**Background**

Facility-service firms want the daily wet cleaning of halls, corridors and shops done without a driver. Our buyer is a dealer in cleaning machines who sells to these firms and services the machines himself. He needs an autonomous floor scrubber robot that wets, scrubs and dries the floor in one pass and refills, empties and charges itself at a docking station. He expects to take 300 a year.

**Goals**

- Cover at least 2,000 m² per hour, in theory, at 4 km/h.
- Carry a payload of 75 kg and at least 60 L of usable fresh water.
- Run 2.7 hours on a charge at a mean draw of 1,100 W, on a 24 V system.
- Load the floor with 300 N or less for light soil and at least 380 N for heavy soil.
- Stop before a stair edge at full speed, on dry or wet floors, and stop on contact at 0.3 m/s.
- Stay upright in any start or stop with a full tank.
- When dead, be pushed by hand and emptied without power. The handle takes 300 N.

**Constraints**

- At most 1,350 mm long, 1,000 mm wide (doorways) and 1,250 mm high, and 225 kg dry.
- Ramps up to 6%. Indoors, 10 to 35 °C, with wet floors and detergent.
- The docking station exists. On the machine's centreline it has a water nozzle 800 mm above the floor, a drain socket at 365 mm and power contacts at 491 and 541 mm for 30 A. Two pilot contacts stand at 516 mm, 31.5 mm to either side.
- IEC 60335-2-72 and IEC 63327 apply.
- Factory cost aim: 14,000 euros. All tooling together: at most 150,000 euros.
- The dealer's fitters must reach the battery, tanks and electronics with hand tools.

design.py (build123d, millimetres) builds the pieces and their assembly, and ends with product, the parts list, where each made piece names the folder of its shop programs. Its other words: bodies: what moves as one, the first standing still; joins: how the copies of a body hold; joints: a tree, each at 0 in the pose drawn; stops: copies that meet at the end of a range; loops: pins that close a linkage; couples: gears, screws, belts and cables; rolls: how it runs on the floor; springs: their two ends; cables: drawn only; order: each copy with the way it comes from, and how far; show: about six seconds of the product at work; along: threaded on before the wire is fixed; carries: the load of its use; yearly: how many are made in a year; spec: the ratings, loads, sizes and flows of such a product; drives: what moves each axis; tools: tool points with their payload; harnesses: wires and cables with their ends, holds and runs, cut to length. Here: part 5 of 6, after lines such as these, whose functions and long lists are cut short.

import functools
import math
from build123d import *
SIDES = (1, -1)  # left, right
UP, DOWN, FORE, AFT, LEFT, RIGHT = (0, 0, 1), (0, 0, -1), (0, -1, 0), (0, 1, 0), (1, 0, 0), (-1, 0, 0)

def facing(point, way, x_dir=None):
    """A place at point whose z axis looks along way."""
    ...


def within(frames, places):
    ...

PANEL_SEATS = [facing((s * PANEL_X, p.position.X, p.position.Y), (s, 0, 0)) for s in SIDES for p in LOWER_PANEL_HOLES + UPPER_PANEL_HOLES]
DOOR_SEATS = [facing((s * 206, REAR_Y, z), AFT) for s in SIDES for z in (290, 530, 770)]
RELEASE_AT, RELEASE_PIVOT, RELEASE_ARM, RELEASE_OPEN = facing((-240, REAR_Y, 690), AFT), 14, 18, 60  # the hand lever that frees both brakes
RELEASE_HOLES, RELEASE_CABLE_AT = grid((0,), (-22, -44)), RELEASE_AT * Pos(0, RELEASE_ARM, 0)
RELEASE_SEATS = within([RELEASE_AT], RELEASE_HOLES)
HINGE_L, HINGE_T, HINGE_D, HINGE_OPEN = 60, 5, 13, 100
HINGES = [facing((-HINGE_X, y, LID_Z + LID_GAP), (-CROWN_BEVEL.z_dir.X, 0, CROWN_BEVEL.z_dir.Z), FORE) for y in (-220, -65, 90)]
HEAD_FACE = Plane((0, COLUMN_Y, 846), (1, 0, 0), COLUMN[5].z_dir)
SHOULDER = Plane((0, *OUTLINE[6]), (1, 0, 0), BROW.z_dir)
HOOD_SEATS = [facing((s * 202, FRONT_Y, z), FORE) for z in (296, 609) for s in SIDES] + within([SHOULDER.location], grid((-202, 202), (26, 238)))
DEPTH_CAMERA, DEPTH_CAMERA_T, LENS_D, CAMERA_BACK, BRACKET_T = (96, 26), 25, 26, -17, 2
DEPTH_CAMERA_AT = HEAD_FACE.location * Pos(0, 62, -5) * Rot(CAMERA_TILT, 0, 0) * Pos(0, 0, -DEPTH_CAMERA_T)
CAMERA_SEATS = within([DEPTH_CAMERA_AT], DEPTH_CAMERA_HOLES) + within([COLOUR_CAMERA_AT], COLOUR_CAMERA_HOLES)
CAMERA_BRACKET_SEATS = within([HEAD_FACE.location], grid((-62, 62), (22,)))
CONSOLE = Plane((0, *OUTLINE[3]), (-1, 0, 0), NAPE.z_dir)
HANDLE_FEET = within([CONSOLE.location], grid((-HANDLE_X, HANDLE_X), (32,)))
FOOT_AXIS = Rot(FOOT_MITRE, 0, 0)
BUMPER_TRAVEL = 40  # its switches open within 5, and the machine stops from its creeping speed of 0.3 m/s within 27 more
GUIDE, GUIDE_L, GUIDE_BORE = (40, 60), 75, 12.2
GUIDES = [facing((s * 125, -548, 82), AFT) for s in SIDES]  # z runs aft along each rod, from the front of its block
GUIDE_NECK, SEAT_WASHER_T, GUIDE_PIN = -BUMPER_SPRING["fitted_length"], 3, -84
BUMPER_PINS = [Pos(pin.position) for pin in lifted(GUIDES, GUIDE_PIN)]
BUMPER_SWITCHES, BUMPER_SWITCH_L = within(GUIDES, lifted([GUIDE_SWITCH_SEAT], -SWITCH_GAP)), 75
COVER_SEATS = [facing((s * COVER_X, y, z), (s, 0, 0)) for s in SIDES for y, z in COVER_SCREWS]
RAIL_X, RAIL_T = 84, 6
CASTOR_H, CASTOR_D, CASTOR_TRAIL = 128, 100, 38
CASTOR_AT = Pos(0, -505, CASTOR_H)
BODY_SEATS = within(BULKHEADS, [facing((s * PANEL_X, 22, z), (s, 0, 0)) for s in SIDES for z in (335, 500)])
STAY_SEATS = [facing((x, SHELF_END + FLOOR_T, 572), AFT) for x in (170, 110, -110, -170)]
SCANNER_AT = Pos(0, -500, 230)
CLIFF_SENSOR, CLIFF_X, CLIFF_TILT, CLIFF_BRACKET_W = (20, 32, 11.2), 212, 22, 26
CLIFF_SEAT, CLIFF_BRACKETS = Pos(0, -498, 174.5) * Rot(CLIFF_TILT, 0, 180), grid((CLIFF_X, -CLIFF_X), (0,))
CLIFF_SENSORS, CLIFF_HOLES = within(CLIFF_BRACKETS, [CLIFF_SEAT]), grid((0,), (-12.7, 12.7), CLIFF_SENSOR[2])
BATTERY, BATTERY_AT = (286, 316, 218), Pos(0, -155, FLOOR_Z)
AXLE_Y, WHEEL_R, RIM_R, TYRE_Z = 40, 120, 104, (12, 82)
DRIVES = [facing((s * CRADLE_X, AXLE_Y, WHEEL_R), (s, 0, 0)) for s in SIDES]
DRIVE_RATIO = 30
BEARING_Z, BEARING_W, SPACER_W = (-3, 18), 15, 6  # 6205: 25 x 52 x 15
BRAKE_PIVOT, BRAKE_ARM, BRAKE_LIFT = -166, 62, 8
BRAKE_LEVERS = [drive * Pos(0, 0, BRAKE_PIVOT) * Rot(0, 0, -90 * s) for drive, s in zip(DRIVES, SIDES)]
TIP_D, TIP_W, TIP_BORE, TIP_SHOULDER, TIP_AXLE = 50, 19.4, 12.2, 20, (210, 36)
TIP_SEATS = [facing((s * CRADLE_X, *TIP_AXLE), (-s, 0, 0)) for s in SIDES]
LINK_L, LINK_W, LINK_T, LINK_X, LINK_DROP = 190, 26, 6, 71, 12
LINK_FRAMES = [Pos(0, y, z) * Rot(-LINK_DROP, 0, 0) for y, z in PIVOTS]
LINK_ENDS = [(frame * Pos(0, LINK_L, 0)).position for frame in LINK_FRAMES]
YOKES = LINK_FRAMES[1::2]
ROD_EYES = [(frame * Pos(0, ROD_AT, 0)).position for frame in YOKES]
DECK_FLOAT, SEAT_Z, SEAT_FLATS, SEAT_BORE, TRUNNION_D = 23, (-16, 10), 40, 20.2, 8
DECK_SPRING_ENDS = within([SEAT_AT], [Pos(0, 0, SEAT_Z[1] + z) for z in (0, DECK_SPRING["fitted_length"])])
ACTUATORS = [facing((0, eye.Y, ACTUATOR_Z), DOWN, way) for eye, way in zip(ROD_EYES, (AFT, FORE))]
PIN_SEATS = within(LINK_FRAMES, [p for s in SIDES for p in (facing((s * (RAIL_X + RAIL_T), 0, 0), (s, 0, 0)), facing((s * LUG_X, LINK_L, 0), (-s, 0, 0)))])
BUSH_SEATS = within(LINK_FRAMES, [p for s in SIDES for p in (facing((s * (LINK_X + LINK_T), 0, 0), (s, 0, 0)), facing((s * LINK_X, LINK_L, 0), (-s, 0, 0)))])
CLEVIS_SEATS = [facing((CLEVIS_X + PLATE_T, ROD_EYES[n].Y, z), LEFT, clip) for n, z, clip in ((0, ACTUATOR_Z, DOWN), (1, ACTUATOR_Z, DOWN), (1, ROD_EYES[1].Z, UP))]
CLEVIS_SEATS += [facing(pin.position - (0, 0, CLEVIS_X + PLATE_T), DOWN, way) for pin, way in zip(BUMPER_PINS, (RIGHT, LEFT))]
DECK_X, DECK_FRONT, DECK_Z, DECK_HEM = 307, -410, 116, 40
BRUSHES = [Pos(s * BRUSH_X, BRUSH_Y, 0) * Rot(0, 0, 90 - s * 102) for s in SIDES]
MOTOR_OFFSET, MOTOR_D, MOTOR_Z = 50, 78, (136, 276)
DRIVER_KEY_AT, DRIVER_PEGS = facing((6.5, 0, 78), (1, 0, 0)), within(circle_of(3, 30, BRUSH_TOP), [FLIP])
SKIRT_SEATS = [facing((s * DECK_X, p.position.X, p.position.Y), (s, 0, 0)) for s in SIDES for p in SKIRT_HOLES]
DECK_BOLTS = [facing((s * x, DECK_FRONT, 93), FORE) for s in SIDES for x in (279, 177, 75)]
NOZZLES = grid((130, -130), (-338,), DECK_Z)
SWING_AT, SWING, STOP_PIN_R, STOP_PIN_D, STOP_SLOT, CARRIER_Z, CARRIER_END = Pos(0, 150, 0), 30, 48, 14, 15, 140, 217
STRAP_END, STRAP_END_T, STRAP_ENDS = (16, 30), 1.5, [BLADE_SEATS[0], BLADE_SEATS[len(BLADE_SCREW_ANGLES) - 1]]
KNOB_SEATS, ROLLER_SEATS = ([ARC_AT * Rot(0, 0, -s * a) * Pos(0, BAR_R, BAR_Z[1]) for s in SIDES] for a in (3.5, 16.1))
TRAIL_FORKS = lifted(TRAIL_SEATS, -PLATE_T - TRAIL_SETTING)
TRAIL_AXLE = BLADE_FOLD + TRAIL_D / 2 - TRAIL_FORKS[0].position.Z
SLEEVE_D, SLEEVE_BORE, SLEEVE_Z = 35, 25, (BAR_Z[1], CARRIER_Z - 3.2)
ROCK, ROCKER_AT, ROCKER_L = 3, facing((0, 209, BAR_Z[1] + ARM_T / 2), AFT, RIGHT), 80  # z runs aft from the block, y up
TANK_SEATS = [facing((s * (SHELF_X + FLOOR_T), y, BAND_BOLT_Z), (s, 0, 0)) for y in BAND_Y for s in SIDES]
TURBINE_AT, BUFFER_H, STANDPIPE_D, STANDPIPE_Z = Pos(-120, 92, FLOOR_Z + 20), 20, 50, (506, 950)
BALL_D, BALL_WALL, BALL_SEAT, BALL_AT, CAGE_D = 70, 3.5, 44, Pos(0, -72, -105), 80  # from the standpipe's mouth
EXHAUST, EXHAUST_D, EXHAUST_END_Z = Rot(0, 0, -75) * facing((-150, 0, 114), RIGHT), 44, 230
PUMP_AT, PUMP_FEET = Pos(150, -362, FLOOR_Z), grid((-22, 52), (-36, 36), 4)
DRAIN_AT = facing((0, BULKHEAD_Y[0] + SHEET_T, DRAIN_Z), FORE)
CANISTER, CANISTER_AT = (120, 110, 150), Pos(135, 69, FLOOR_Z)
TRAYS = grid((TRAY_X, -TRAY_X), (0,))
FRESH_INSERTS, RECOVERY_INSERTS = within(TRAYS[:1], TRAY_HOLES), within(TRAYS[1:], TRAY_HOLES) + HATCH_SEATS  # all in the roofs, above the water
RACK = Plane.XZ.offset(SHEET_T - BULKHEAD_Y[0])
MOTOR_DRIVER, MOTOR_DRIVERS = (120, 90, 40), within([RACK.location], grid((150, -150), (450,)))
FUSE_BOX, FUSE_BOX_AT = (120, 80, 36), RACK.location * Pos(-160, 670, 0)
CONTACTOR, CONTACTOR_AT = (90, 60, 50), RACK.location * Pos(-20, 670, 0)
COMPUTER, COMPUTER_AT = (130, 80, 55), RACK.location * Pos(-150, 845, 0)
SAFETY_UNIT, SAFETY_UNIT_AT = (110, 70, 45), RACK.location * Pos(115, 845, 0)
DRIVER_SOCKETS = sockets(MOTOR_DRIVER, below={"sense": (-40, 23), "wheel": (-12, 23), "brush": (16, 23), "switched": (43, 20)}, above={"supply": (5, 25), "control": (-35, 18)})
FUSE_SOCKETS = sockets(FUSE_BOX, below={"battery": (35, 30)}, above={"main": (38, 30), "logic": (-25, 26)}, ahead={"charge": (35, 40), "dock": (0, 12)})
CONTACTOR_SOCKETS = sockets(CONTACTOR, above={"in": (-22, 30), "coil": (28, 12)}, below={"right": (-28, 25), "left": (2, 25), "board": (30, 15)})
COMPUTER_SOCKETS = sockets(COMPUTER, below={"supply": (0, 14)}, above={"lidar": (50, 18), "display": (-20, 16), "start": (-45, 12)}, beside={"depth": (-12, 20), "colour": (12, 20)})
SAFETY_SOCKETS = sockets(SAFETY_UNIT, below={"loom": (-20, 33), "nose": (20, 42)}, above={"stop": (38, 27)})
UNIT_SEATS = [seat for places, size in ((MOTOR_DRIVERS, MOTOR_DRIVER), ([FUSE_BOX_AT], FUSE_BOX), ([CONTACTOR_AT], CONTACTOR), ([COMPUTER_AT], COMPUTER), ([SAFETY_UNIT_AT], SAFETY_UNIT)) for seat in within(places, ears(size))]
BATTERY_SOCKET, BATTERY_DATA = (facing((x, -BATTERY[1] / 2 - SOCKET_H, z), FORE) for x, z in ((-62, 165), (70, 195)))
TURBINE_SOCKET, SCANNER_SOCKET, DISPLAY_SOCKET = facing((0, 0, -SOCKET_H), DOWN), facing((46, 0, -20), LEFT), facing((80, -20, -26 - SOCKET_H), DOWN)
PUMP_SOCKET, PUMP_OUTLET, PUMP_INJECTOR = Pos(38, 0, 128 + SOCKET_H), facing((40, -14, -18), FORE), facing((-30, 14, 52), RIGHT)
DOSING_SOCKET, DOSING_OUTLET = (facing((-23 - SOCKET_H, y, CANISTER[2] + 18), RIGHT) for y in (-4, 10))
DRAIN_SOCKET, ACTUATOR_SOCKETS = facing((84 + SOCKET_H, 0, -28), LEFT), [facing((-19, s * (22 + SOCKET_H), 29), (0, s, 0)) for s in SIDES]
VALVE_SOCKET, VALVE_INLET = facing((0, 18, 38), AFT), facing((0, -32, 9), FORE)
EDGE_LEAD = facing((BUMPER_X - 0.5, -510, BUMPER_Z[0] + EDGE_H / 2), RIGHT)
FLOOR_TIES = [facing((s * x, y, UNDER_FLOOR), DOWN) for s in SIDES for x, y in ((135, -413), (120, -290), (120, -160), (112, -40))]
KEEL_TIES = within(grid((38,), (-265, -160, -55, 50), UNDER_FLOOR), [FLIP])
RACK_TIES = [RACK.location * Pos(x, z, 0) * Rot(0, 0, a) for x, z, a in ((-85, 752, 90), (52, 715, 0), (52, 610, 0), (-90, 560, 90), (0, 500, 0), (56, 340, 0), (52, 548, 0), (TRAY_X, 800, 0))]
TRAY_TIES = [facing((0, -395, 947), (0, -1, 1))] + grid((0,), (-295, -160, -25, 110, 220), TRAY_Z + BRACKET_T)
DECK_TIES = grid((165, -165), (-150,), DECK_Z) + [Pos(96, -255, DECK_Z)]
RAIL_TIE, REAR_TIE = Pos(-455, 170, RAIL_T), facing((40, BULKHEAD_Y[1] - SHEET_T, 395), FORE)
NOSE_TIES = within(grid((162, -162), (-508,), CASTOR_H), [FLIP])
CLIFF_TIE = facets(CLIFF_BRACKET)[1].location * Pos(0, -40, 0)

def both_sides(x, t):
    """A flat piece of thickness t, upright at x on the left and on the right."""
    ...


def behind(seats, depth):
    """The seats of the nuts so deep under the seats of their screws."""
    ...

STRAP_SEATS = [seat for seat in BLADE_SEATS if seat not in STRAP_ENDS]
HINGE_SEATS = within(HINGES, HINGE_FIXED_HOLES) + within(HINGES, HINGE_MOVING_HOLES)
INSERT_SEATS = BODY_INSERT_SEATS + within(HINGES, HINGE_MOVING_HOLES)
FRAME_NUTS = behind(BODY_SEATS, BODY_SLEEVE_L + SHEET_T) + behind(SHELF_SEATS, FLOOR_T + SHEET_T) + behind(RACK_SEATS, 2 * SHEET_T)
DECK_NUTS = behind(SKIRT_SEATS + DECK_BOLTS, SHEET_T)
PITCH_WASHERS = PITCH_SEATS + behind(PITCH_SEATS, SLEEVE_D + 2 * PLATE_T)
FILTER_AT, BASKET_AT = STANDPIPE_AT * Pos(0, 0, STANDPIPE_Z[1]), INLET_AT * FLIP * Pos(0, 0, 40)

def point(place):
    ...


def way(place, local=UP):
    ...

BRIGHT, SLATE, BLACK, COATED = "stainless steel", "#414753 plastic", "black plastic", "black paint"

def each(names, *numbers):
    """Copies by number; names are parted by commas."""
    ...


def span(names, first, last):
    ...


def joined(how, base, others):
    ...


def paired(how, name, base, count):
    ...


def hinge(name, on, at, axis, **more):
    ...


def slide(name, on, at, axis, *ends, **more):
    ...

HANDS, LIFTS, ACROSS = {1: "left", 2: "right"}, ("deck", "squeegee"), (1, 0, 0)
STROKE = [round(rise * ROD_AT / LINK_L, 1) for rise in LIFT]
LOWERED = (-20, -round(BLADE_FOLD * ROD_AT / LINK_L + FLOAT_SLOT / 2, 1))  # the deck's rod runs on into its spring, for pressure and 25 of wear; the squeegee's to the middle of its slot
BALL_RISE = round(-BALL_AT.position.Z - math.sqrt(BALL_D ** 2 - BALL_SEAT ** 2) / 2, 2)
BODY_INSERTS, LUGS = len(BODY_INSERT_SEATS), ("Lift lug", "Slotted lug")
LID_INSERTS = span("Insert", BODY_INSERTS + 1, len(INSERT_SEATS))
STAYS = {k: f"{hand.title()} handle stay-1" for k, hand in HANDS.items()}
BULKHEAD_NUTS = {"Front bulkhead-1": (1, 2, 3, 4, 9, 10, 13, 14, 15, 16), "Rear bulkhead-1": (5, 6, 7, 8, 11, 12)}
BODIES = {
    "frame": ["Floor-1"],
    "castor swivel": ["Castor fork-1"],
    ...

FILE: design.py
JOINTS = [
    hinge("castor swivel", "frame", point(CASTOR_AT), UP),
    hinge("castor wheel", "castor swivel", point(CASTOR_AT * Pos(0, CASTOR_TRAIL, CASTOR_D / 2 - CASTOR_H)), ACROSS),
    hinge("lid", "frame", point(HINGES[0] * Pos(0, 0, HINGE_D / 2)), FORE, range=[0, HINGE_OPEN], holds_by=each("Hinge fixed leaf, Hinge moving leaf")),
    hinge("brake release", "frame", point(RELEASE_AT * Pos(0, 0, RELEASE_PIVOT)), ACROSS, range=[0, RELEASE_OPEN], holds_by=each("Release base, Release lever")),
    *[slide(f"{hand} bumper rod", "frame", point(GUIDES[k - 1] * Pos(0, 0, GUIDE_L / 2)), AFT, 0, BUMPER_TRAVEL) for k, hand in HANDS.items()],
    hinge("bumper", "left bumper rod", point(BUMPER_PINS[0]), UP),
    slide("shut-off", "frame", point(FILTER_AT * BALL_AT), UP, 0, BALL_RISE, holds_by="load"),
]
LOOPS = [{"between": ["bumper", "right bumper rod"], "type": "slot", "at": point(BUMPER_PINS[1]), "axis": UP, "along": ACROSS}]
COUPLES, DRIVEN = [], []
for n, lift in enumerate(LIFTS):
    yoke, case, ram, first = f"{lift} yoke", f"{lift} actuator", f"{lift} lift", 4 * n
    BODIES[yoke] = span("Link", first + 3, first + 4) + span("Link bush", 2 * first + 5, 2 * first + 8) + each("Lift tube", n + 1) + each(LUGS[n], 1, 2)
    BODIES[case], BODIES[ram] = each("Actuator housing", n + 1), each("Actuator rod", n + 1)
    JOINTS += [
        hinge(case, "frame", point(ACTUATORS[n]), ACROSS),
        slide(ram, case, ROD_EYES[n], UP, LOWERED[n], STROKE[n]) | ({} if n else {"after": {"deck float": 0}}),
        hinge(yoke, "frame", point(YOKES[n]), ACROSS),
        hinge(lift, yoke, LINK_ENDS[2 * n + 1], ACROSS),
    ]
    LOOPS.append({"between": [("deck float", ram)[n], yoke], "at": list(ROD_EYES[n]), "axis": ACROSS})
    DRIVEN.append({"joint": ram, "by": BODIES[case] + BODIES[ram], "rated": 1500, "peak": 1500, "speed": 6, "brake": True})  # the lead screw locks itself
    for (k, hand), s in zip(HANDS.items(), SIDES):
        link, pivot = f"{lift} {hand} link", LINK_FRAMES[2 * n] * Pos(s * (LINK_X + LINK_T / 2), 0, 0)
        BODIES[link] = each("Link", first + k) + each("Link bush", 2 * (first + k) - 1, 2 * (first + k))
        JOINTS.append(hinge(link, "frame", point(pivot), ACROSS))
        LOOPS.append({"between": [link, lift], "at": point(pivot * Pos(0, LINK_L, 0)), "axis": ACROSS})
BODIES["deck lift"] += each("Spring collar, Deck spring, Lift pin")
BODIES["squeegee yoke"] += each("Clevis pin, Clevis clip", 3)
JOINTS.append(slide("deck float", "deck lift", ROD_EYES[0], UP, 0, DECK_FLOAT, after={"deck lift": 0}))
JOINTS.append(hinge("squeegee swing", "squeegee", point(SWING_AT * Pos(0, 0, sum(SLEEVE_Z) / 2)), UP, range=[-SWING, SWING]))
JOINTS.append(hinge("squeegee rock", "squeegee swing", point(ROCKER_AT * Pos(0, 0, ROCKER_L / 2)), AFT, range=[-ROCK, ROCK], after={"squeegee lift": STROKE[1] / 2}))
for k, hand in HANDS.items():
    wheel, rotor, brush, roller, support, tip, brake = (f"{hand} {part}" for part in ("wheel", "rotor", "brush", "roller", "support wheel", "tip roller", "brake lever"))
    BODIES[tip], BODIES[brake] = each("Tip roller", k), each("Brake lever", k)
    BODIES[f"{hand} bumper rod"] = each("Guide rod, Seat washer, Guide flag, Flag screw", k) + each("Clevis pin, Clevis clip", k + 3)
    BODIES[wheel] = each("Axle, Planet carrier, Inner spacer, Axle circlip, Wheel key, Drive key, Wheel hub, Tyre, End washer, End screw, Hub cap", k) + each("Bearing inner ring", 2 * k - 1, 2 * k) + span("Hub cap screw", 6 * k - 5, 6 * k)
    BODIES[brush] = each("Brush shaft, Brush hub, Centring cone, Cone screw, Brush", k) + each("Drive key", k + 2) + span("Drive peg, Brush magnet", 3 * k - 2, 3 * k)
    BODIES[rotor], BODIES[roller], BODIES[support] = each("Wheel motor rotor", k), each("Deflector roller", k), each("Support wheel", k)
    JOINTS += [
        hinge(wheel, "frame", point(DRIVES[k - 1] * Pos(0, 0, BEARING_W)), ACROSS),
        hinge(rotor, "frame", point(DRIVES[k - 1] * Pos(0, 0, -110)), ACROSS),
        hinge(brush, "deck", point(BRUSHES[k - 1] * Pos(0, 0, DECK_Z)), UP),
        hinge(roller, "squeegee rock", point(ROLLER_SEATS[k - 1] * Pos(0, 0, 15)), UP),
        hinge(support, "squeegee rock", point(TRAIL_FORKS[k - 1] * Pos(0, 0, TRAIL_AXLE)), ACROSS),
        hinge(tip, "frame", point(TIP_SEATS[k - 1] * Pos(0, 0, TIP_SHOULDER / 2)), ACROSS),
        hinge(brake, "frame", point(BRAKE_LEVERS[k - 1]), (0, 0, SIDES[k - 1]), range=[0, BRAKE_LIFT]),
    ]
    COUPLES.append({"follows": rotor, "drive": wheel, "ratio": DRIVE_RATIO, "between": each("Wheel motor rotor, Planet carrier", k), "unit": True})
    COUPLES.append({"follows": brake, "drive": "brake release", "ratio": BRAKE_LIFT / RELEASE_OPEN, "cable": True})
    DRIVEN += [
        {"joint": wheel, "by": each("Wheel motor stator, Wheel motor rotor", k), "rated": 25, "peak": 60, "speed": 530, "brake": True},
        {"joint": brush, "by": each("Brush gearbox, Brush shaft", k), "rated": 11, "peak": 25, "speed": 1320},
    ]

SPRINGS = [{"copy": "Deck spring-1", "from": ["deck float", point(DECK_SPRING_ENDS[0])], "to": ["deck lift", point(DECK_SPRING_ENDS[1])]}]
SPRINGS += [{"copy": f"Bumper spring-{k}", "from": ["frame", point(guide)], "to": [f"{HANDS[k]} bumper rod", point(guide * Pos(0, 0, GUIDE_NECK))]} for k, guide in enumerate(GUIDES, 1)]
STOPS = [{"joint": joint, "at": at, "between": each(pair)} for joint, at, pair in (
    ("squeegee swing", SWING, "Stop pin, Carrier"), ("squeegee swing", -SWING, "Stop pin, Carrier"), ("lid", 0, "Lid foot, Body"), ("lid", HINGE_OPEN, "Hinge moving leaf, Hinge fixed leaf"),
    ("deck float", 0, "Spring seat, Lift pin"), ("deck float", DECK_FLOAT, "Spring seat, Spring collar"), ("squeegee rock", ROCK, "Rocker pin, Pitch block"), ("squeegee rock", -ROCK, "Rocker pin, Pitch block"),
    ("brake release", 0, "Release lever, Release base"), ("brake release", RELEASE_OPEN, "Release lever, Release base"), ("shut-off", 0, "Float ball, Air filter"), ("shut-off", BALL_RISE, "Float ball, Air filter"))]
STOPS += [{"joint": f"{hand} bumper rod", "at": at, "between": each(f"{piece}, Guide block", k)} for k, hand in HANDS.items() for at, piece in ((0, "Guide flag"), (BUMPER_TRAVEL, "Guide rod"))]
# One Bowden cable draws both brake levers together: its sheath pushes the right one, its wire pulls the left.
BRAKE_EYES = [point(lever * Pos(BRAKE_ARM, 0, 0)) for lever in BRAKE_LEVERS]
SHEATH = [["frame", point(RELEASE_CABLE_AT), FORE], ["frame", [-248, 345, 560], DOWN], ["frame", [-222, 255, 250], [0.3, -0.5, -1]], ["frame", [-130, 150, 135], [0.6, -1, -0.4]], ["right brake lever", BRAKE_EYES[1], LEFT]]
BOWDEN = [
    {"d": 5, "finish": BLACK, "through": SHEATH},
    {"d": 1.6, "finish": BRIGHT, "through": [["brake release", point(RELEASE_CABLE_AT * Pos(0, 0, RELEASE_PIVOT - 4)), FORE], *SHEATH, ["left brake lever", BRAKE_EYES[0], LEFT]]},
]

# The screws of wheels, castor, bumper guides and flags, rocker, deck, battery, pump and turbine are set with medium threadlocker, which no join names
JOINS = [
    *joined("weld", "Floor-1", each("Rail", 1, 2) + each("Cradle, Front bulkhead, Rear bulkhead")),  # MAG fillets
    *joined("weld", "Floor-1", span("Battery nut", 1, 4)),  # tacked after the seams
    *joined("weld", "Nose plate-1", each("Rail", 1, 2)),
    *joined("weld", "Cradle-1", span("Cover post", 1, 4) + each("Tip arm", 1, 2)),
    *[[f"Handle backing-{k}", stay, "weld"] for k, stay in STAYS.items()],
    *joined("weld", "Bumper beam-1", each("Bumper lug, Slotted bumper lug", 1, 2)),  # slot welds from the front, ground flush
    *joined("weld", "Shelf-1", span("Shelf lug", 1, 4)),
    *joined("weld", "Deck-1", each("Deck lug", 1, 2)),
    *joined("weld", "Handle-1", each("Handle foot", 1, 2)),
    *joined("weld", "Lift tube-1", each("Link", 3, 4) + each("Lift lug", 1, 2)),  # TIG
    *joined("weld", "Lift tube-2", each("Link", 7, 8) + each("Slotted lug", 1, 2)),
    *joined("weld", "Carrier-1", ["Swing post-1"]),
    *joined("weld", "Swing sleeve-1", each("Pitch cheek", 1, 2) + ["Stop lever-1"]),
    *joined("weld", "Rocker sleeve-1", each("Swing arm", 1, 2) + ["Rocker lever-1"]),
    ["Rocker pin-1", "Rocker lever-1", "weld"],
    ["Stop pin-1", "Stop lever-1", "weld"],
    *joined("weld", "Squeegee bar-1", each("Front rib, Rear rib, Suction port") + each("Knob nut, Setting nut", 1, 2)),  # ribs stitched, port welded all round
    *joined("weld", "Fresh tank-1", each("Fill coupling, Tank outlet, Fresh sump outlet, Level sensor, Overflow pipe")),  # spin and hot-gas welds
    *joined("weld", "Recovery tank-1", each("Sump outlet, Standpipe, Inlet elbow, Recovery level sensor") + ["Sump outlet-2"]),
    *[[f"Link bush-{k}", f"Link-{(k + 1) // 2}", "press"] for k in range(1, 17)],
    *[[f"Bearing inner ring-{k}", f"Axle-{(k + 1) // 2}", "press"] for k in range(1, 5)],
    *joined("press", "Swing sleeve-1", each("Swing bush", 1, 2)),
    *joined("press", "Rocker sleeve-1", each("Swing bush", 3, 4)),
    *paired("press", "Axle seal", "Bearing housing", 2),
    *[row for plate, numbers in BULKHEAD_NUTS.items() for row in joined("press", plate, each("Frame nut", *numbers))],
    *joined("press", "Deck-1", span("Deck nut", 1, len(DECK_NUTS))),
    *joined("press", "Electronics panel-1", span("Unit nut", 1, len(UNIT_SEATS)) + span("Board nut", 1, 6)),
    *joined("press", "Scanner bracket-1", each("Scanner nut", 1, 2)),
    *joined("press", "Camera bracket-1", each("Camera bracket nut", 1, 2)),
    *paired("press", "Tray nut", "Cable tray", 2),
    *joined("stake", "Body-1", span("Insert", 1, BODY_INSERTS)),  # rivet nuts, upset behind the wall
    *joined("stake", "Lid-1", LID_INSERTS),
    *joined("stake", "Fresh tank-1", each("Fresh tank insert", 1, 2)),
    *joined("stake", "Recovery tank-1", span("Tank insert", 1, len(RECOVERY_INSERTS))),
    *[[strap, tank, "clamp"] for strap in each("Tank strap", 1, 2) for tank in each("Fresh tank, Recovery tank")],
    ["Filler cap-1", "Fresh tank-1", "press"],
    ["Lift pin-1", "Actuator rod-1", "press"],
    ["Spring collar-1", "Actuator rod-1", "clamp"],
    *[[f"Contact stud-{k + 1}", each("Power contact, Pilot contact", 1, 2)[k // 2], "solder"] for k in range(8)],  # screwed in, silver-brazed, then plated
    *joined("press", "Filter collar-1", each("Standpipe, Air filter")),  # collars, cuffs and hoses are stretched on by hand
    ["Hose cuff-1", "Suction port-1", "press"],
    ["Hose cuff-2", "Inlet elbow-1", "press"],
    *joined("press", "Basket collar-1", each("Inlet elbow, Debris basket")),
    ["Branch hose-1", "Solenoid valve-1", "press"],
    *joined("press", "Turbine sleeve-1", each("Turbine, Standpipe")),
    *joined("press", "Feed hose-1", each("Pump, Tank outlet")),
    *joined("press", "Drain hose-1", each("Drain valve, Sump outlet")),
    *joined("clamp", "Feed hose-1", each("Feed hose clip", 1, 2)),
    *joined("clamp", "Drain hose-1", each("Drain hose clip", 1, 2)),
    ["Drain spout-1", "Drain valve-1", "press"],
    ["Drain hose clip-3", "Drain spout-1", "clamp"],
    *joined("press", "Fresh dump hose-1", ["Fresh sump outlet-1", "Dump valve-1"]),
    *joined("clamp", "Fresh dump hose-1", each("Drain hose clip", 4, 6) + each("Hose holder", 1, 2)),
    *joined("press", "Dump hose-1", ["Sump outlet-2", "Dump valve-2"]),
    *joined("clamp", "Dump hose-1", each("Drain hose clip", 5, 7) + each("Hose holder", 3, 4)),
    *joined("press", "Rear door-1", span("Hose holder nut", 1, 4)),
    *joined("snap", "Rear door-1", each("Door grommet", 1, 2)),
    ["Exhaust hose-1", "Turbine-1", "press"],
    ["Exhaust hose clip-1", "Exhaust hose-1", "clamp"],
    ["Dock cup-1", "Fill coupling-1", "press"],
    ["Dock cup-2", "Drain spout-1", "press"],
    ["Nipple cap-1", "Dock cup-1", "press"],
    *paired("snap", "Link clip", "Link pin", 16),
    *paired("snap", "Clevis clip", "Clevis pin", len(CLEVIS_SEATS)),
    *paired("snap", "Axle circlip", "Axle", 2),
    *paired("snap", "Housing circlip", "Bearing housing", 2),
    *joined("snap", "Front bulkhead-1", each("Grommet", 1, 2)),
    *joined("snap", "Floor-1", span("Floor grommet", 1, 3)),
    *[[f"Brush magnet-{k}", f"Brush hub-{(k + 2) // 3}", "magnet"] for k in range(1, 7)],
    ["Detergent canister-1", "Canister holder-1", "rests"],
    *paired("glue", "Tyre", "Wheel hub", 2),  # vulcanised to the primed rim
    *joined("glue", "Squeegee bar-1", each("End seal", 1, 2)),
    *paired("glue", "Light lens", "Light frame", 2),
    *joined("glue", "Hood-1", each("Light frame", 1, 2) + each("Fill frame, Drain flap, Dock marker, Lock plate")),
    *joined("snap", "Lid-1", each("Lid foot", 1, 2)),
    ["Fill flap-1", "Fill frame-1", "glue"],
    ["Dock cup-1", "Fill flap-1", "glue"],  # cold-vulcanising cement
    ["Dock cup-2", "Drain flap-1", "glue"],
    ["Safety edge-1", "Bumper-1", "glue"],
    ["Bumper-1", "Bumper beam-1", "glue"],  # polyurethane, on the web
]

# ---------------------------------------------------------------- order of assembly


def put(names, coming=None, travel=40):
    step = {"put": [names] if isinstance(names, str) else names}
    return step | {"from": list(coming), "travel": travel} if coming else step


def led(names, *moves):
    """A step whose way out is several straight moves."""
    return put(names) | {"path": [list(move) for move in moves]}


def fit(name, seats, travel=30, numbers=None):
    """Steps that bring copies in along their seats' axes."""
    by_way = {}
    for k in numbers or range(1, len(seats) + 1):
        by_way.setdefault(tuple(way(seats[k - 1])), []).append(f"{name}-{k}")
    return [put(names, coming, travel) for coming, names in by_way.items()]


def group(name, steps, *coming, by=put):
    return [{"group": name, "steps": steps}, by("@" + name, *coming)]


def linkage(n, *moves):
    first, lift = 4 * n, LIFTS[n]
    seat = [] if n else [put("Spring seat-1", UP), *[led(f"Trunnion screw-{k}", (s * 20, 0, 0), (0, 0, 80)) for k, s in zip(HANDS, SIDES)]]
    steps = group(f"{lift} yoke", [
        put(f"Lift tube-{n + 1}"), put(f"{LUGS[n]}-1", LEFT, 70), put(f"{LUGS[n]}-2", RIGHT, 70), put(f"Link-{first + 3}", LEFT), put(f"Link-{first + 4}", RIGHT),
        *fit("Link bush", BUSH_SEATS, 15, range(2 * first + 5, 2 * first + 9)), *seat], *moves, by=led)
    steps += pinned(range(2 * first + 5, 2 * first + 9, 2))
    for k in (first + 1, first + 2):
        steps += group(f"link {k}", [put(f"Link-{k}"), *fit("Link bush", BUSH_SEATS, 15, (2 * k - 1, 2 * k))], *moves, by=led) + pinned([2 * k - 1])
    return steps


def pinned(numbers):
    return fit("Link pin", PIN_SEATS, 26, numbers) + [put(each("Link clip", *numbers), DOWN, 18)]


def wheel_drive(k):
    out, back = (LEFT, RIGHT) if k == 1 else (RIGHT, LEFT)
    bearing = lambda n: put(each("Bearing inner ring, Bearing outer ring", n), back, 80)
    return [
        put(each("Wheel gearbox, Planet carrier, Wheel motor stator, Wheel motor rotor, Wheel brake, Brake lever, Wheel encoder", k), AFT, 200),
        *group(f"axle {k}", [
            put(f"Axle-{k}"), bearing(2 * k), put(each("Inner spacer, Outer spacer", k), back, 70), bearing(2 * k - 1), put(f"Axle circlip-{k}", back, 45),
            put(f"Bearing housing-{k}", out, 80), put(f"Housing circlip-{k}", back, 45), put(f"Axle seal-{k}", out), put(each("Drive key, Wheel key", k), UP, 15)], out, 60),
        put(span("Housing screw", 4 * k - 3, 4 * k), out),
        *group(f"wheel {k}", [put(f"Wheel hub-{k}"), put(f"Tyre-{k}", out, 80)], out, 80),
        put(f"End washer-{k}", out), put(f"End screw-{k}", out), put(f"Hub cap-{k}", out), put(span("Hub cap screw", 6 * k - 5, 6 * k), out)]


def bumper_guide(k):
    return group(f"guide {k}", [
        put(f"Guide block-{k}"), put(f"Bumper switch-{k}", AFT), put(f"Switch nut-{k}", AFT),
        *group(f"guide rod {k}", [put(f"Guide rod-{k}"), put(f"Seat washer-{k}", AFT, 160), put(f"Bumper spring-{k}", AFT, 160)], FORE, 90),
        put(f"Guide flag-{k}", AFT), put(f"Flag screw-{k}", AFT)], DOWN, 100)


def cliff_sensor(k):
    upward = way(CLIFF_SEAT)
    return group(f"cliff sensor {k}", [put(f"Cliff bracket-{k}"), put(f"Cliff sensor-{k}", upward), put(each("Cliff sensor screw", 2 * k - 1, 2 * k), upward)], DOWN)


def mirrored(*names):
    return [put(f"{name}-{k}", side) for name in names for k, side in ((1, LEFT), (2, RIGHT))]


CONSOLE_WAY, HEAD_INWARD, SHOULDER_WAY = list(CONSOLE.z_dir), list(-HEAD_FACE.z_dir), SHOULDER.z_dir

ORDER = [
    put("Floor-1"), put(each("Rail", 1, 2), DOWN), put("Nose plate-1", DOWN), put("Cradle-1", DOWN, 250), put(span("Battery nut", 1, 4), DOWN),
    *[step for plate, numbers in BULKHEAD_NUTS.items() for step in group(plate[:-2].lower(), [put(plate), *fit("Frame nut", FRAME_NUTS, 10, numbers)], UP)], *mirrored("Tip arm"), *fit("Cover post", COVER_SEATS),
    put(span("Floor grommet", 1, 3), UP), *fit("Tip roller", TIP_SEATS), *fit("Tip roller screw", TIP_SEATS, 45), *mirrored("Tip roller nut"),
    put(each("Castor plate, Castor fork, Castor wheel"), DOWN), put(span("Castor screw", 1, 4), DOWN), *cliff_sensor(1), *cliff_sensor(2), put(span("Cliff bracket screw", 1, 4), DOWN),
    *wheel_drive(1), *wheel_drive(2), *linkage(0, (0, 45, 0), (0, 0, -300)), *linkage(1, Vector(way(YOKES[1], AFT)) * 300),
    *group("deck", [
        put("Deck-1"), *fit("Deck nut", DECK_NUTS, 10), put(each("Deck lug", 1, 2), UP), put(each("Brush gearbox, Brush motor, Brush shaft", 1), UP, 70), put(span("Gearbox screw", 1, 4), DOWN),
        put(each("Brush gearbox, Brush motor, Brush shaft", 2), UP, 70), put(span("Gearbox screw", 5, 8), DOWN),
        *fit("Drive key", DRIVES + within(BRUSHES, [DRIVER_KEY_AT]), 10, (3, 4)), put(each("Brush hub", 1, 2), DOWN, 50), put(each("Centring cone", 1, 2), DOWN), put(each("Cone screw", 1, 2), DOWN),
        put(span("Drive peg", 1, 6), DOWN), *group("water valve", [put("Solenoid valve-1"), put("Branch hose-1", RIGHT, 20)], UP, 40), put(each("Solenoid screw", 1, 2), DOWN),
        *mirrored("Side skirt", "Skirt clamp"), *fit("Skirt screw", SKIRT_SEATS), put(each("Front skirt", 1, 2), FORE), *fit("Deck washer", DECK_BOLTS), *fit("Deck bolt", DECK_BOLTS)], DOWN, 250),
    *pinned((2, 4, 6, 8)),
    *group("carrier", [
        put("Carrier-1"), put("Swing post-1", DOWN),
        *group("swing head", [put("Swing sleeve-1"), *mirrored("Pitch cheek"), *group("stop", [put("Stop lever-1"), put("Stop pin-1", UP)], UP), put("Swing bush-1", UP), put("Swing bush-2", DOWN)], DOWN, 100),
        put("End washer-3", DOWN), put("End screw-3", DOWN),
        put("Pitch block-1", AFT), *fit("Pitch washer", PITCH_WASHERS), put(each("Pitch screw", 1, 2), LEFT, 70), put(each("Pitch nut", 1, 2), RIGHT),
        *group("swing arm", [
            put("Rocker sleeve-1"), *mirrored("Swing arm"), *group("rocker stop", [put("Rocker lever-1"), put("Rocker pin-1", FORE)], FORE), put("Swing bush-3", AFT), put("Swing bush-4", FORE)], AFT),
        put("Rocker screw-1", AFT, 110)], AFT, 120),
    *pinned((10, 12, 14, 16)),
    led("Drain valve-1", (0, 160, 0), (0, 0, 220)), put(span("Drain valve screw", 1, 4), FORE),
    led("Pump-1", (0, 0, 30), (0, 20, 0), (0, 0, 240)), led(span("Pump screw", 1, 4), (0, 0, 150), (0, 20, 0), (0, 0, 100)), *[put(copy, UP, 180) for copy in ["Feed hose-1"] + each("Feed hose clip", 1, 2)],
    put(span("Turbine mount", 1, 3), UP), led("Turbine-1", (0, 0, 5), (0, -110, 0), (0, 0, 220)), *[led(f"Turbine screw-{k}", (0, 0, 190), (0, -50, 0), (0, 0, 50)) for k in (1, 2, 3)], put("Turbine sleeve-1", UP, 70),
    *group("exhaust", [put("Exhaust hose-1"), put("Exhaust hose clip-1", way(EXHAUST, DOWN))], way(EXHAUST), 60),
    put("Canister holder-1", UP), put(each("Holder screw", 1, 2), UP),
    put("Battery-1", UP, 250), put(span("Battery screw", 1, 4), UP),
    *group("drain hose", [put("Drain hose-1"), put("Drain hose clip-1", UP), put("Drain hose clip-2", LEFT)], (-35, 0, 0), (0, 30, 0), (0, 0, 220), by=led),
    put("Deck spring-1", UP, 320), {"group": "deck actuator", "steps": [put(each("Actuator housing, Actuator rod", 1)), put("Spring collar-1", DOWN, 120)]},
    put("@deck actuator", UP, 340) | {"turn": {"at": list(ROD_EYES[0]), "axis": UP, "angle": 90}}, put(each("Actuator housing, Actuator rod", 2), UP, 320),
    led("Lift pin-1", (33, 0, 0), (0, 0, -55), (-400, 0, 0)), led("Clevis pin-3", (33, 0, 0), (0, 300, 0)), put("Clevis clip-3", DOWN, 15),
    *group("shelf", [put("Shelf-1"), put(span("Shelf lug", 1, 4), DOWN)], UP, 60), put(span("Shelf screw", 1, 4), UP),
    put(each("Clevis pin", 1, 2), LEFT), put(each("Clevis clip", 1, 2), UP, 12),
    *group("fresh tank", [
        put("Fresh tank-1"), *fit("Fresh tank insert", FRESH_INSERTS), put("Overflow pipe-1", DOWN, 440), put("Fill coupling-1", FORE), put(each("Tank outlet, Fresh sump outlet"), DOWN), put("Level sensor-1", UP, 430), put("Filler cap-1", UP)], UP, 350),
    *group("recovery tank", [
        put("Recovery tank-1"), *fit("Tank insert", RECOVERY_INSERTS), put(each("Sump outlet", 1, 2), DOWN), put("Standpipe-1", DOWN, 420), put("Inlet elbow-1", AFT, 60),
        put("Recovery level sensor-1", UP, 140), *group("basket", [put("Debris basket-1"), put("Basket collar-1", AFT)], (0, -20, 0), (-9, 0, 0), (0, -230, 0), (-54, 0, 0), (0, 0, 100), by=led),
        put(each("Air filter, Float ball, Filter collar"), UP, 180),
        put("Hatch gasket-1", UP), put("Hatch-1", UP), put(span("Hatch knob", 1, 4), UP), put("Hose cuff-2", DOWN)], UP, 450),
    put(each("Tank strap", 1, 2), UP, 430), *fit("Tank screw", TANK_SEATS),
    *group("electronics", [
        put("Electronics panel-1"), put(span("Unit nut", 1, len(UNIT_SEATS)) + span("Board nut", 1, 6), AFT),
        put(each("Motor driver", 1, 2) + each("Fuse box, Contactor, Computer, Safety controller"), FORE), put(span("Unit screw", 1, len(UNIT_SEATS)), FORE),
        put(span("Board standoff", 1, 6), FORE), put("Cleaning board-1", FORE), put(span("Board screw", 1, 6), FORE)], FORE, 130),
    put(span("Electronics panel screw", 1, 4), FORE), put(each("Grommet", 1, 2), FORE),
    put(span("Tray spacer", 1, 4), UP), *[step for k in HANDS for step in group(f"tray {k}", [put(f"Cable tray-{k}"), put(f"Tray nut-{k}", AFT)], UP, 110)],
    put(span("Tray screw", 1, 4), UP), put(each("Tray front screw", 1, 2), FORE),
    *group("scanner", [put("Scanner bracket-1"), put(each("Scanner nut", 1, 2), DOWN), put("Safety scanner-1", FORE), put(each("Scanner screw", 1, 2), AFT)], FORE, 120), put(each("Scanner screw", 3, 4), UP),
    *bumper_guide(1), *bumper_guide(2), put(span("Guide washer", 1, 8), DOWN), put(span("Guide screw", 1, 8), DOWN, 80),
    *group("bumper beam", [put("Bumper beam-1"), put(each("Bumper lug, Slotted bumper lug", 1, 2), AFT)], FORE, 100),
    put(each("Clevis pin", 4, 5), DOWN), put("Clevis clip-4", LEFT, 15), put("Clevis clip-5", RIGHT, 15),
    put("Bumper-1", FORE, 200), put(each("Bumper screw", 1, 2), UP), put("Safety edge-1", FORE, 200),
    *group("body", [
        put("Body-1"), *fit("Insert", INSERT_SEATS[:BODY_INSERTS], 15), put(each("Sonar", 1, 2), AFT, 50), *[led(f"Sonar {part}-{k}", (0, -45, 0), (-s * 120, 0, 0), (0, 150, 0)) for part in ("seal", "nut") for k, s in zip(HANDS, SIDES)],
        put("Release switch seal-1", AFT), *group("release switch", [put("Release switch-1"), put("Switch nut-3", AFT)], AFT), led("Switch nut-4", (0, -27, 0), (120, 0, 0), (0, 150, 0)),
        put(each("Release base, Release lever"), AFT), *fit("Release screw", RELEASE_SEATS),
        put(span("Handle sleeve", 1, 4), CONSOLE_WAY), *group("handle", [put("Handle-1"), put(each("Handle foot", 1, 2), way(HANDLE_FEET[0] * FOOT_AXIS, DOWN))], CONSOLE_WAY, 40),
        *[step for k, stay in STAYS.items() for step in group(f"stay {k}", [put(stay), put(f"Handle backing-{k}", CONSOLE_WAY)], CONSOLE.z_dir * -200, (0, 0, -650), by=led)],
        led(span("Handle screw", 1, 4), CONSOLE.z_dir * -200, (0, 0, -650))], UP, 900),
    *fit("Body sleeve", BODY_SEATS), *fit("Body screw", BODY_SEATS), *fit("Stay screw", STAY_SEATS), led("Detergent canister-1", (0, 0, 25), (250, 0, 0)),
    put("Drain spout-1", FORE, 100), put("Drain hose clip-3", FORE, 100),
    *group("hood", [
        put("Hood-1"), put(each("Fill frame, Drain flap, Lock plate, Contact carrier"), AFT), put("Fill flap-1", AFT), put(each("Dock marker, Contact insulator, Key switch"), FORE), put("Key switch nut-1", AFT),
        *[step for k, bar in enumerate(each("Power contact, Pilot contact", 1, 2)) for step in group(f"contact {k + 1}", [put(bar), put(each("Contact stud", 2 * k + 1, 2 * k + 2), FORE)], FORE, 30)],
        *[put(span(piece, 1, 8), AFT) for piece in ("Contact washer", "Contact spring washer", "Contact nut")], put(span("Contact spring washer", 9, 12), AFT), put(span("Contact nut", 9, 12), AFT),
        put(each("Dock cup", 1, 2), AFT), put("Nipple cap-1", UP, 15), put(each("Lidar, Lidar window"), UP), put(span("Lidar screw", 1, 3), DOWN),
        put(each("Light frame", 1, 2), -SHOULDER_WAY), put(each("Light lens", 1, 2), SHOULDER_WAY), put(each("Light board", 1, 2), -SHOULDER_WAY), put(span("Light screw", 1, 4), -SHOULDER_WAY),
        *group("cameras", [put("Camera bracket-1"), put(each("Camera bracket nut", 1, 2), HEAD_INWARD), put(each("Depth camera, Depth camera glass"), way(DEPTH_CAMERA_AT)), put("Colour camera-1", HEAD_FACE.z_dir), *fit("Camera screw", CAMERA_SEATS)], HEAD_INWARD, 50),
        *fit("Camera bracket screw", CAMERA_BRACKET_SEATS)], FORE, 220),
    *fit("Hood screw", HOOD_SEATS), put(span("Console standoff", 1, 4), CONSOLE_WAY),
    *group("console", [
        put("Console-1"), put("Display-1", CONSOLE_WAY), put(span("Display nut", 1, 4), -CONSOLE.z_dir, 70), put("Stop guard-1", UP), put(each("Stop button, Stop button head"), UP, 100), put("Start button-1", UP, 50), put(each("Button nut", 1, 2), DOWN)], CONSOLE.z_dir * 61, CONSOLE.y_dir * 260, by=led),
    put(span("Console screw", 1, 4), CONSOLE_WAY),
    *group("lid", [put("Lid-1"), put(LID_INSERTS, way(HINGES[0]), 15), put(each("Lid foot", 1, 2), DOWN)], UP, 60),
    *[put(each("Hinge fixed leaf, Hinge moving leaf", k), way(HINGES[0])) for k in (1, 2, 3)], *fit("Hinge screw", HINGE_SEATS),
    *group("rear door", [
        put("Rear door-1"), put(span("Hose holder nut", 1, 4), FORE), put(span("Hose holder", 1, 4) + each("Door grommet", 1, 2), AFT), put(span("Hose holder screw", 1, 4), AFT, 70),
        *[put(hose) | {"in_place": "threaded"} for hose in each("Fresh dump hose, Dump hose")], put(span("Drain hose clip", 4, 7), UP), put(each("Dump valve", 1, 2), UP)], (0, 0, -35), (0, 260, 0), by=led),
    *fit("Door screw", DOOR_SEATS), *mirrored("Lower panel", "Upper panel"), *fit("Panel screw", PANEL_SEATS),
    put("Left wheel cover-1", LEFT), put("Right wheel cover-1", RIGHT), *fit("Cover screw", COVER_SEATS), *[put(each("Brush", k) + span("Brush magnet", 3 * k - 2, 3 * k), DOWN, 60) for k in HANDS],
    *group("squeegee", [
        put("Squeegee bar-1"), put(each("Knob nut", 1, 2), DOWN), put(each("Front rib, Rear rib"), DOWN), put(["Suction port-1"] + each("Setting nut", 1, 2), UP), put(each("End seal", 1, 2), DOWN, 60),
        put("Front blade-1", FORE), put("Front strap-1", FORE), put("Rear blade-1", AFT), put("Rear strap-1", AFT),
        *fit("Blade screw", STRAP_SEATS), *fit("Strap end", STRAP_ENDS), *fit("Strap end screw", STRAP_ENDS),
        put(each("Deflector roller", 1, 2), UP), put(each("Roller post", 1, 2), UP, 50), put(each("Roller nut", 1, 2), DOWN, 60), *[put(each("Support fork, Support wheel", k), DOWN) for k in HANDS],
        put(each("Support nut", 1, 2), UP)], AFT, 120),
    put(each("Squeegee knob", 1, 2), UP, 20), led("Hose cuff-1", (0, 0, 32), (0, 200, 0)),
]


# ---------------------------------------------------------------- wiring
# BAT   battery 25.6 V, 43 A at work, 70 A with every motor at its rating: SB175 > fuse box (80 A) > contactor box. The dock's contacts charge it at 30 A through the fuse box's relay.
# +24V  logic, 3.5 A: key relay > 5 A fuses > computer, safety controller, cleaning board (3.3 V from its own converter).
# VM    behind the contactor: left driver 24 A (6 mm2, fused 30), right driver 40 A at most (10 mm2, fused 40), cleaning board 3 A.
# Wheel motor, brake and encoder, and the brush motor: the driver of their side, by its drive harness.
# Solenoid valve and turbine: the switched output of the left and of the right driver, whose electronic fuses are set to 1 and 17 A.
# Lift actuators with potentiometers, pump, dosing pump, drain valve, level switches and lights: cleaning board.
# Lidar (with its supply), cameras, display and start button: computer. Drivers, board and battery report to it on CAN.
# Stop button, scanner, safety edge, both bumper switches, cliff sensors and rear sonars: safety controller, which drops the contactor and both drivers' torque; the brakes then close.
# The release switch enables travel only while the brake release lever is home. If the lever is lifted under way, the drivers brake to a standstill before their torque is dropped.
# The safety controller reads both wheels' speed and the dock's pilot, and selects the scanner's field: travel, turning, or docking at 0.3 m/s and less, which leaves the station free. It stops the machine when a turn reaches 0.08 g.


def end(on, by, place, **more):
    return {"on": on, "by": by, "at": point(place), "out": way(place), "row": way(place, LEFT), **more}


def outlets(on, frame, table):
    return lambda name, by, **more: end(on, by, frame * table[name][0], **more)


def board(ref, copy="Cleaning board-1"):
    return {"board": copy, "ref": ref}


def tie(on, place, bundle):
    return {"tie": on, "at": point(place * Pos(0, 0, bundle / 2)), "along": way(place, AFT)}


def rail_tie(k, place, bundle):
    """On the outer face of a rail."""
    seat = both_sides(RAIL_X, RAIL_T)[k - 1] * place
    return tie(f"Rail-{k}", seat if k == 1 else behind([seat], RAIL_T)[0], bundle)


def taped(x, y, z, along=UP):
    return {"by": "tape", "on": "Hood-1", "at": [x, y, z], "along": along}


def rack(x, z, height):
    return point(RACK.location * Pos(x, z, height))


def wires(a, b, size, nets, amps=0.02, first=(1, 1)):
    """Wires on successive pins; nets is "net colour, net colour"."""
    return [[net, f"{a}.{first[0] + k}", f"{b}.{first[1] + k}", f"{size} {colour}", amps] for k, (net, colour) in enumerate(map(str.split, nets.split(", ")))]


def cable(a, b, kind, d, nets="", amps=0.02, first=(1, 1), pins=None):
    """Cores on successive pins, or at the far end on the pins named."""
    cores = [[net, str(first[0] + k), str(pins[k] if pins else first[1] + k), colour, amps] for k, (net, colour) in enumerate(map(str.split, filter(None, nets.split(", "))))]
    return {"kind": kind, "d": d, "from": a, "to": b} | ({"cores": cores} if cores else {})


def switch_cable(a, b, first):
    return cable(a, b, "4x0.14 cable", 3.5, f"SENSE24 brown, {b.upper()}B white, SENSE0 blue, {b.upper()}A black", first=(first, 1))


def lead(name, after, a, b, run, **conductors):
    """A harness from one end to another."""
    return {"name": name, "after": after, "ends": {"a": a, "b": b}, "runs": [["a", *run, "b"]], **conductors}


fuse_box, contactor = outlets("Fuse box-1", FUSE_BOX_AT, FUSE_SOCKETS), outlets("Contactor-1", CONTACTOR_AT, CONTACTOR_SOCKETS)
computer, safety = outlets("Computer-1", COMPUTER_AT, COMPUTER_SOCKETS), outlets("Safety controller-1", SAFETY_UNIT_AT, SAFETY_SOCKETS)
drivers = {k: outlets(f"Motor driver-{k}", MOTOR_DRIVERS[k - 1], DRIVER_SOCKETS) for k in HANDS}
CHASSIS_DONE, BODY_ON, CAN, CAN_PAIR = "Safety edge-1", "Stay screw-1", "CANH yellow, CANL green", ("2x0.25 twisted pair", 2.8)
DOSING_AT, DRIP_HOSE = CANISTER_AT * Pos(0, 0, BRACKET_T), ("PU hose 12x9", 12)


def drive_harness(k, fan, spur):
    """fan: the free lengths from the driver's four plugs; spur: the run to the valve or the turbine."""
    s, driver, n = SIDES[k - 1], drivers[k], HANDS[k][0].upper()
    gland = lambda y: facing((s * 110, AXLE_Y + y, WHEEL_R + 60), UP)
    load = end("Solenoid valve-1", "Superseal 2", NOZZLES[0] * VALVE_SOCKET) if s > 0 else end("Turbine-1", "XT60", TURBINE_AT * TURBINE_SOCKET)
    return {
        "name": f"{HANDS[k].title()} drive", "after": CHASSIS_DONE,
        "ends": {"sense": driver("sense", "Micro-Fit 2x6"), "wheel": driver("wheel", "MR60", keyed="pins"), "brush": driver("brush", "MR60", keyed="sockets"), "switched": driver("switched", "XT60"), "load": load,
                 "motor": end(f"Wheel motor stator-{k}", "lead", gland(-12), pitch=4.5), "encoder": end(f"Wheel motor stator-{k}", "lead", gland(12)),
                 "disc": end(f"Brush motor-{k}", "lead", BRUSHES[k - 1] * facing((4, s * 18, MOTOR_Z[0] + 14), (0, s, 0), UP), pitch=4)},
        "holds": {f"f{j + 1}": tie("Floor-1", FLOOR_TIES[4 * k - 4 + j], 16) for j in range(4)} | {"deck": tie("Deck-1", DECK_TIES[k - 1], 9)} | ({"d2": tie("Deck-1", DECK_TIES[2], 5)} if s > 0 else {}),
        "runs": [*([plug, length, [s * 135, -458, 297], "f1"] for plug, length in zip(("sense", "wheel", "brush", "switched"), fan)),
                 {"via": ["f1", 130, "f2", 135, "f3", 125, "f4"], "cover": "spiral"}, ["f4", 150, "motor"], ["f4", 165, "encoder"],
                 {"via": ["f3", 262, [s * 150, -85, 205], "deck"], "cover": "spiral"}, ["deck", 95, "disc"], spur],
        "wires": wires("wheel", "motor", "2.5 mm2 silicone", f"{n}WU yellow, {n}WV green, {n}WW blue", 12) + wires("brush", "disc", "1.5 mm2 silicone", f"{n}BU yellow, {n}BV green, {n}BW blue", 12)
        + wires("switched", "load", "1 mm2 silicone" if s > 0 else "2.5 mm2 silicone", f"{n}OUT red, {n}RET black", 0.2 if s > 0 else 16),
        "cables": [cable("sense", "encoder", "10x0.25 screened cable", 7, f"{n}5V red, {n}0V black, {n}A white, {n}B brown, {n}H1 yellow, {n}H2 green, {n}H3 blue, {n}NTC grey, {n}BRAKE pink, {n}BRAKE0 violet", 0.5)]}


def tray_ties(k, bundle):
    return {f"a{j}": tie(f"Cable tray-{k}", TRAYS[k - 1] * place, bundle) for j, place in enumerate(TRAY_TIES)}


HARNESSES = [
    lead("Battery lead", CHASSIS_DONE, end("Battery-1", "SB175", BATTERY_AT * BATTERY_SOCKET), fuse_box("battery", "ferrule", pitch=13), [275, rack(-52, 465, 0), rack(-85, 520, 55)], wires=wires("a", "b", "16 mm2 silicone", "BAT red, GND black", 70)),
    lead("Main link", CHASSIS_DONE, fuse_box("main", "ferrule", pitch=13), contactor("in", "ferrule", pitch=13), [155, rack(-82, 768, 26)], wires=wires("a", "b", "16 mm2 silicone", "BAT red, GND black", 67)),
    lead("Left supply", CHASSIS_DONE, contactor("left", "ferrule", pitch=11), drivers[1]("supply", "ferrule", pitch=11), [255, rack(70, 560, 60)], wires=wires("a", "b", "6 mm2 silicone", "VM red, GND black", 24)),
    lead("Right supply", CHASSIS_DONE, contactor("right", "ferrule", pitch=11), drivers[2]("supply", "ferrule", pitch=11), [175], wires=wires("a", "b", "10 mm2 silicone", "VM red, GND black", 40)),
    lead("Board supply", CHASSIS_DONE, contactor("board", "XT30"), board("J1"), [140, rack(40, 600, 45), rack(72, 630, 62)], wires=wires("a", "b", "AWG18", "VM red, GND black", 3)),
    {"name": "Control", "after": CHASSIS_DONE,
     "ends": {"logic": fuse_box("logic", "Mini-Fit 2x4"), "pc": computer("supply", "Micro-Fit 2x2"), "coil": contactor("coil", "Micro-Fit 2x1"), "loom": safety("loom", "Micro-Fit 2x9"), "nose": safety("nose", "Micro-Fit 2x12"),
              "board": board("J2"), "left": drivers[1]("control", "Micro-Fit 2x4"), "right": drivers[2]("control", "Micro-Fit 2x4"),
              "scanner": end("Safety scanner-1", "M12 8", SCANNER_AT * SCANNER_SOCKET), "edge": end("Safety edge-1", "M8 4", EDGE_LEAD)}
     | {f"cliff{k}": end(f"Cliff sensor-{k}", "lead", CLIFF_SENSORS[k - 1] * Pos(0, 0, CLIFF_SENSOR[2])) for k in HANDS}
     | {f"bump{k}": end(f"Bumper switch-{k}", "M12 4", behind(BUMPER_SWITCHES, BUMPER_SWITCH_L)[k - 1], exit=[s, 0, 0], row=UP) for k, s in zip(HANDS, SIDES)},
     "holds": {f"t{j + 1}": tie("Electronics panel-1", RACK_TIES[j], d) for j, d in enumerate((7, 15, 15, 6, 12, 12))} | {"rail": rail_tie(1, RAIL_TIE, 6), "rail2": rail_tie(2, RAIL_TIE, 4)}
     | {f"c{k}": tie(f"Cliff bracket-{k}", CLIFF_BRACKETS[k - 1] * CLIFF_TIE, 4) for k in HANDS} | {f"n{k}": tie("Nose plate-1", NOSE_TIES[k - 1], d) for k, d in zip(HANDS, (6, 4))},
     "runs": [["logic", 125, "t1"], ["pc", 115, "t1"], ["t1", 170, rack(20, 752, 6), "t2", 110, "t3"], ["coil", 95, rack(30, 745, 22), "t2"], ["loom", 105, "t2"], ["nose", 130, "t2"], ["board", 145, rack(66, 675, 45), "t3"],
              ["t3", 135, "left"], ["t3", 170, rack(0, 565, 4), "t4", 130, "right"], ["t3", 130, rack(20, 555, 10), "t5", 180, rack(15, 425, 5), "t6"], ["t6", 180, [100, -485, 270], "scanner"], ["t6", 200, [96, -462, 285], "rail", 132, [120, -455, 136], [156, -470, 120], "n1"], ["n1", 190, [185, -550, 110], [215, -520, 65], "edge"],
              ["t6", 290, [0, -465, 322], [-96, -462, 285], "rail2", 132, [-120, -455, 136], [-156, -470, 120], "n2"],
              *[[f"n{k}", 125, [s * 190, -545, 108], f"bump{k}"] for k, s in zip(HANDS, SIDES)],
              ["t6", 220, [110, -470, 315], [195, -460, 300], "c1", 97, "cliff1"], ["t6", 335, [0, -470, 322], [-110, -470, 315], [-195, -460, 300], "c2", 97, "cliff2"]],
     "wires": wires("logic", "pc", "AWG20", "+24V red, GND black", 2.3) + wires("logic", "loom", "AWG20", "+24V red, GND black", 0.6, (3, 1)) + wires("logic", "board", "AWG20", "+24V red, GND black", 0.3, (5, 1))
     + wires("loom", "coil", "AWG22", "COIL orange, COIL0 brown", 0.15, (5, 1)) + wires("loom", "left", "AWG22", "STO1 violet, STO2 grey", first=(7, 1)) + wires("loom", "right", "AWG22", "STO1 violet, STO2 grey", first=(9, 1))
     + wires("logic", "loom", "AWG20", "DOCKED grey", first=(7, 17)),
     "cables": [cable(a, b, *CAN_PAIR, CAN, first=pins) for a, b, pins in (("pc", "loom", (3, 3)), ("loom", "right", (11, 3)), ("right", "left", (5, 3)), ("left", "board", (5, 3)))]
     + [cable("loom", hand, *CAN_PAIR, f"SPEED{k}A white, SPEED{k}B brown", first=(11 + 2 * k, 7)) for k, hand in HANDS.items()]
     + [cable("nose", f"cliff{k}", "3x0.14 cable", 3.2, f"SENSE24 brown, SENSE0 blue, CLIFF{k} black", first=(8 + 3 * k, 1)) for k in HANDS] + [switch_cable("nose", f"bump{k}", 13 + 4 * k) for k in HANDS]
     + [cable("nose", "scanner", "8x0.25 cable", 6, "SCAN24 brown, OSSD1 white, SCAN0 blue, OSSD2 black, FIELDA green, FIELDA0 yellow, FIELDB grey, FIELDB0 pink", 0.3),
        cable("nose", "edge", "2x0.25 cable", 3.5, "EDGE brown, EDGE0 black", first=(9, 1), pins=(1, 4))]},
    drive_harness(1, (155, 145, 155, 165), ["deck", 137, [126, -192, 122], "d2", 81, [103, -276, 127], [121, -279, 148], "load"]),
    drive_harness(2, (170, 150, 145, 150), ["f4", 150, [-120, 55, 278], "load"]),
    {"name": "Cleaning", "after": CHASSIS_DONE,
     "ends": {"works": board("J3"), "bms": end("Battery-1", "Micro-Fit 2x1", BATTERY_AT * BATTERY_DATA), "pump": end("Pump-1", "Superseal 2", PUMP_AT * PUMP_SOCKET, keyed="blue band"),
              "drain": end("Drain valve-1", "Superseal 2", DRAIN_AT * DRAIN_SOCKET, keyed="grey band"), "dosing": end("Detergent canister-1", "Superseal 2", DOSING_AT * DOSING_SOCKET, after="Detergent canister-1"),
              "detergent": end("Detergent canister-1", "fitting", DOSING_AT * DOSING_OUTLET, after="Detergent canister-1"), "injector": end("Pump-1", "fitting", PUMP_AT * PUMP_INJECTOR)}
     | {lift: end(f"Actuator housing-{n + 1}", "Micro-Fit 2x3", ACTUATORS[n] * ACTUATOR_SOCKETS[n]) for n, lift in enumerate(LIFTS)},
     "holds": {"t": tie("Electronics panel-1", RACK_TIES[6], 12), "y0": {"at": [60, -412, 465], "along": AFT}, "y2": tie("Rear bulkhead-1", REAR_TIE, 11)}
     | {f"k{j + 1}": tie("Floor-1", place, 10) for j, place in enumerate(KEEL_TIES)},
     "runs": [["works", 140, rack(85, 600, 48), "t", 120, rack(52, 490, 16), "y0"], ["y0", 100, "bms"], ["y0", 70, "deck"], ["y0", 220, [120, -335, 480], [170, -335, 490], "pump"], ["y0", 175, [100, -375, 440], [130, -395, 395], "drain"],
              ["k1", 200, [48, -325, 275], [51, -345, 310], [80, -347, 352], "injector"], {"via": ["y0", 295, [50, -355, 420], [42, -345, 310], [40, -322, 272], "k1", 110, "k2", 110, "k3", 110, "k4", 200, [33, 100, 282], [34, 125, 325], "y2"], "cover": "braid"},
              ["y2", 170, [58, 105, 475], "squeegee"], ["y2", 165, [58, 100, 455], "dosing"], ["y2", 165, [70, 115, 462], "detergent"]],
     "wires": [w for to, pin, amps in (("pump", 11, 0.9), ("drain", 13, 0.2), ("dosing", 15, 0.2)) for w in wires("works", to, "AWG20", f"VF red, {to.upper()} blue", amps, (pin, 1))]
     + [w for n, lift in enumerate(LIFTS, 1) for w in wires("works", lift, "AWG20", f"M{n}A brown, M{n}B blue", 2, (5 * n - 4, 1))],
     "cables": [cable("works", lift, "3x0.14 cable", 3.2, f"+3V3 brown, GND blue, POT{n} black", first=(5 * n - 2, 3)) for n, lift in enumerate(LIFTS, 1)]
     + [cable("works", "bms", *CAN_PAIR, CAN, first=(17, 1)), cable("detergent", "injector", "PU hose 4x2.5", 4)]},
    lead("Water hose", CHASSIS_DONE, end("Pump-1", "fitting", PUMP_AT * PUMP_OUTLET), end("Solenoid valve-1", "fitting", NOZZLES[0] * VALVE_INLET), [270, [165, -455, 205]], cables=[cable("a", "b", "PU hose 8x5", 8)]),
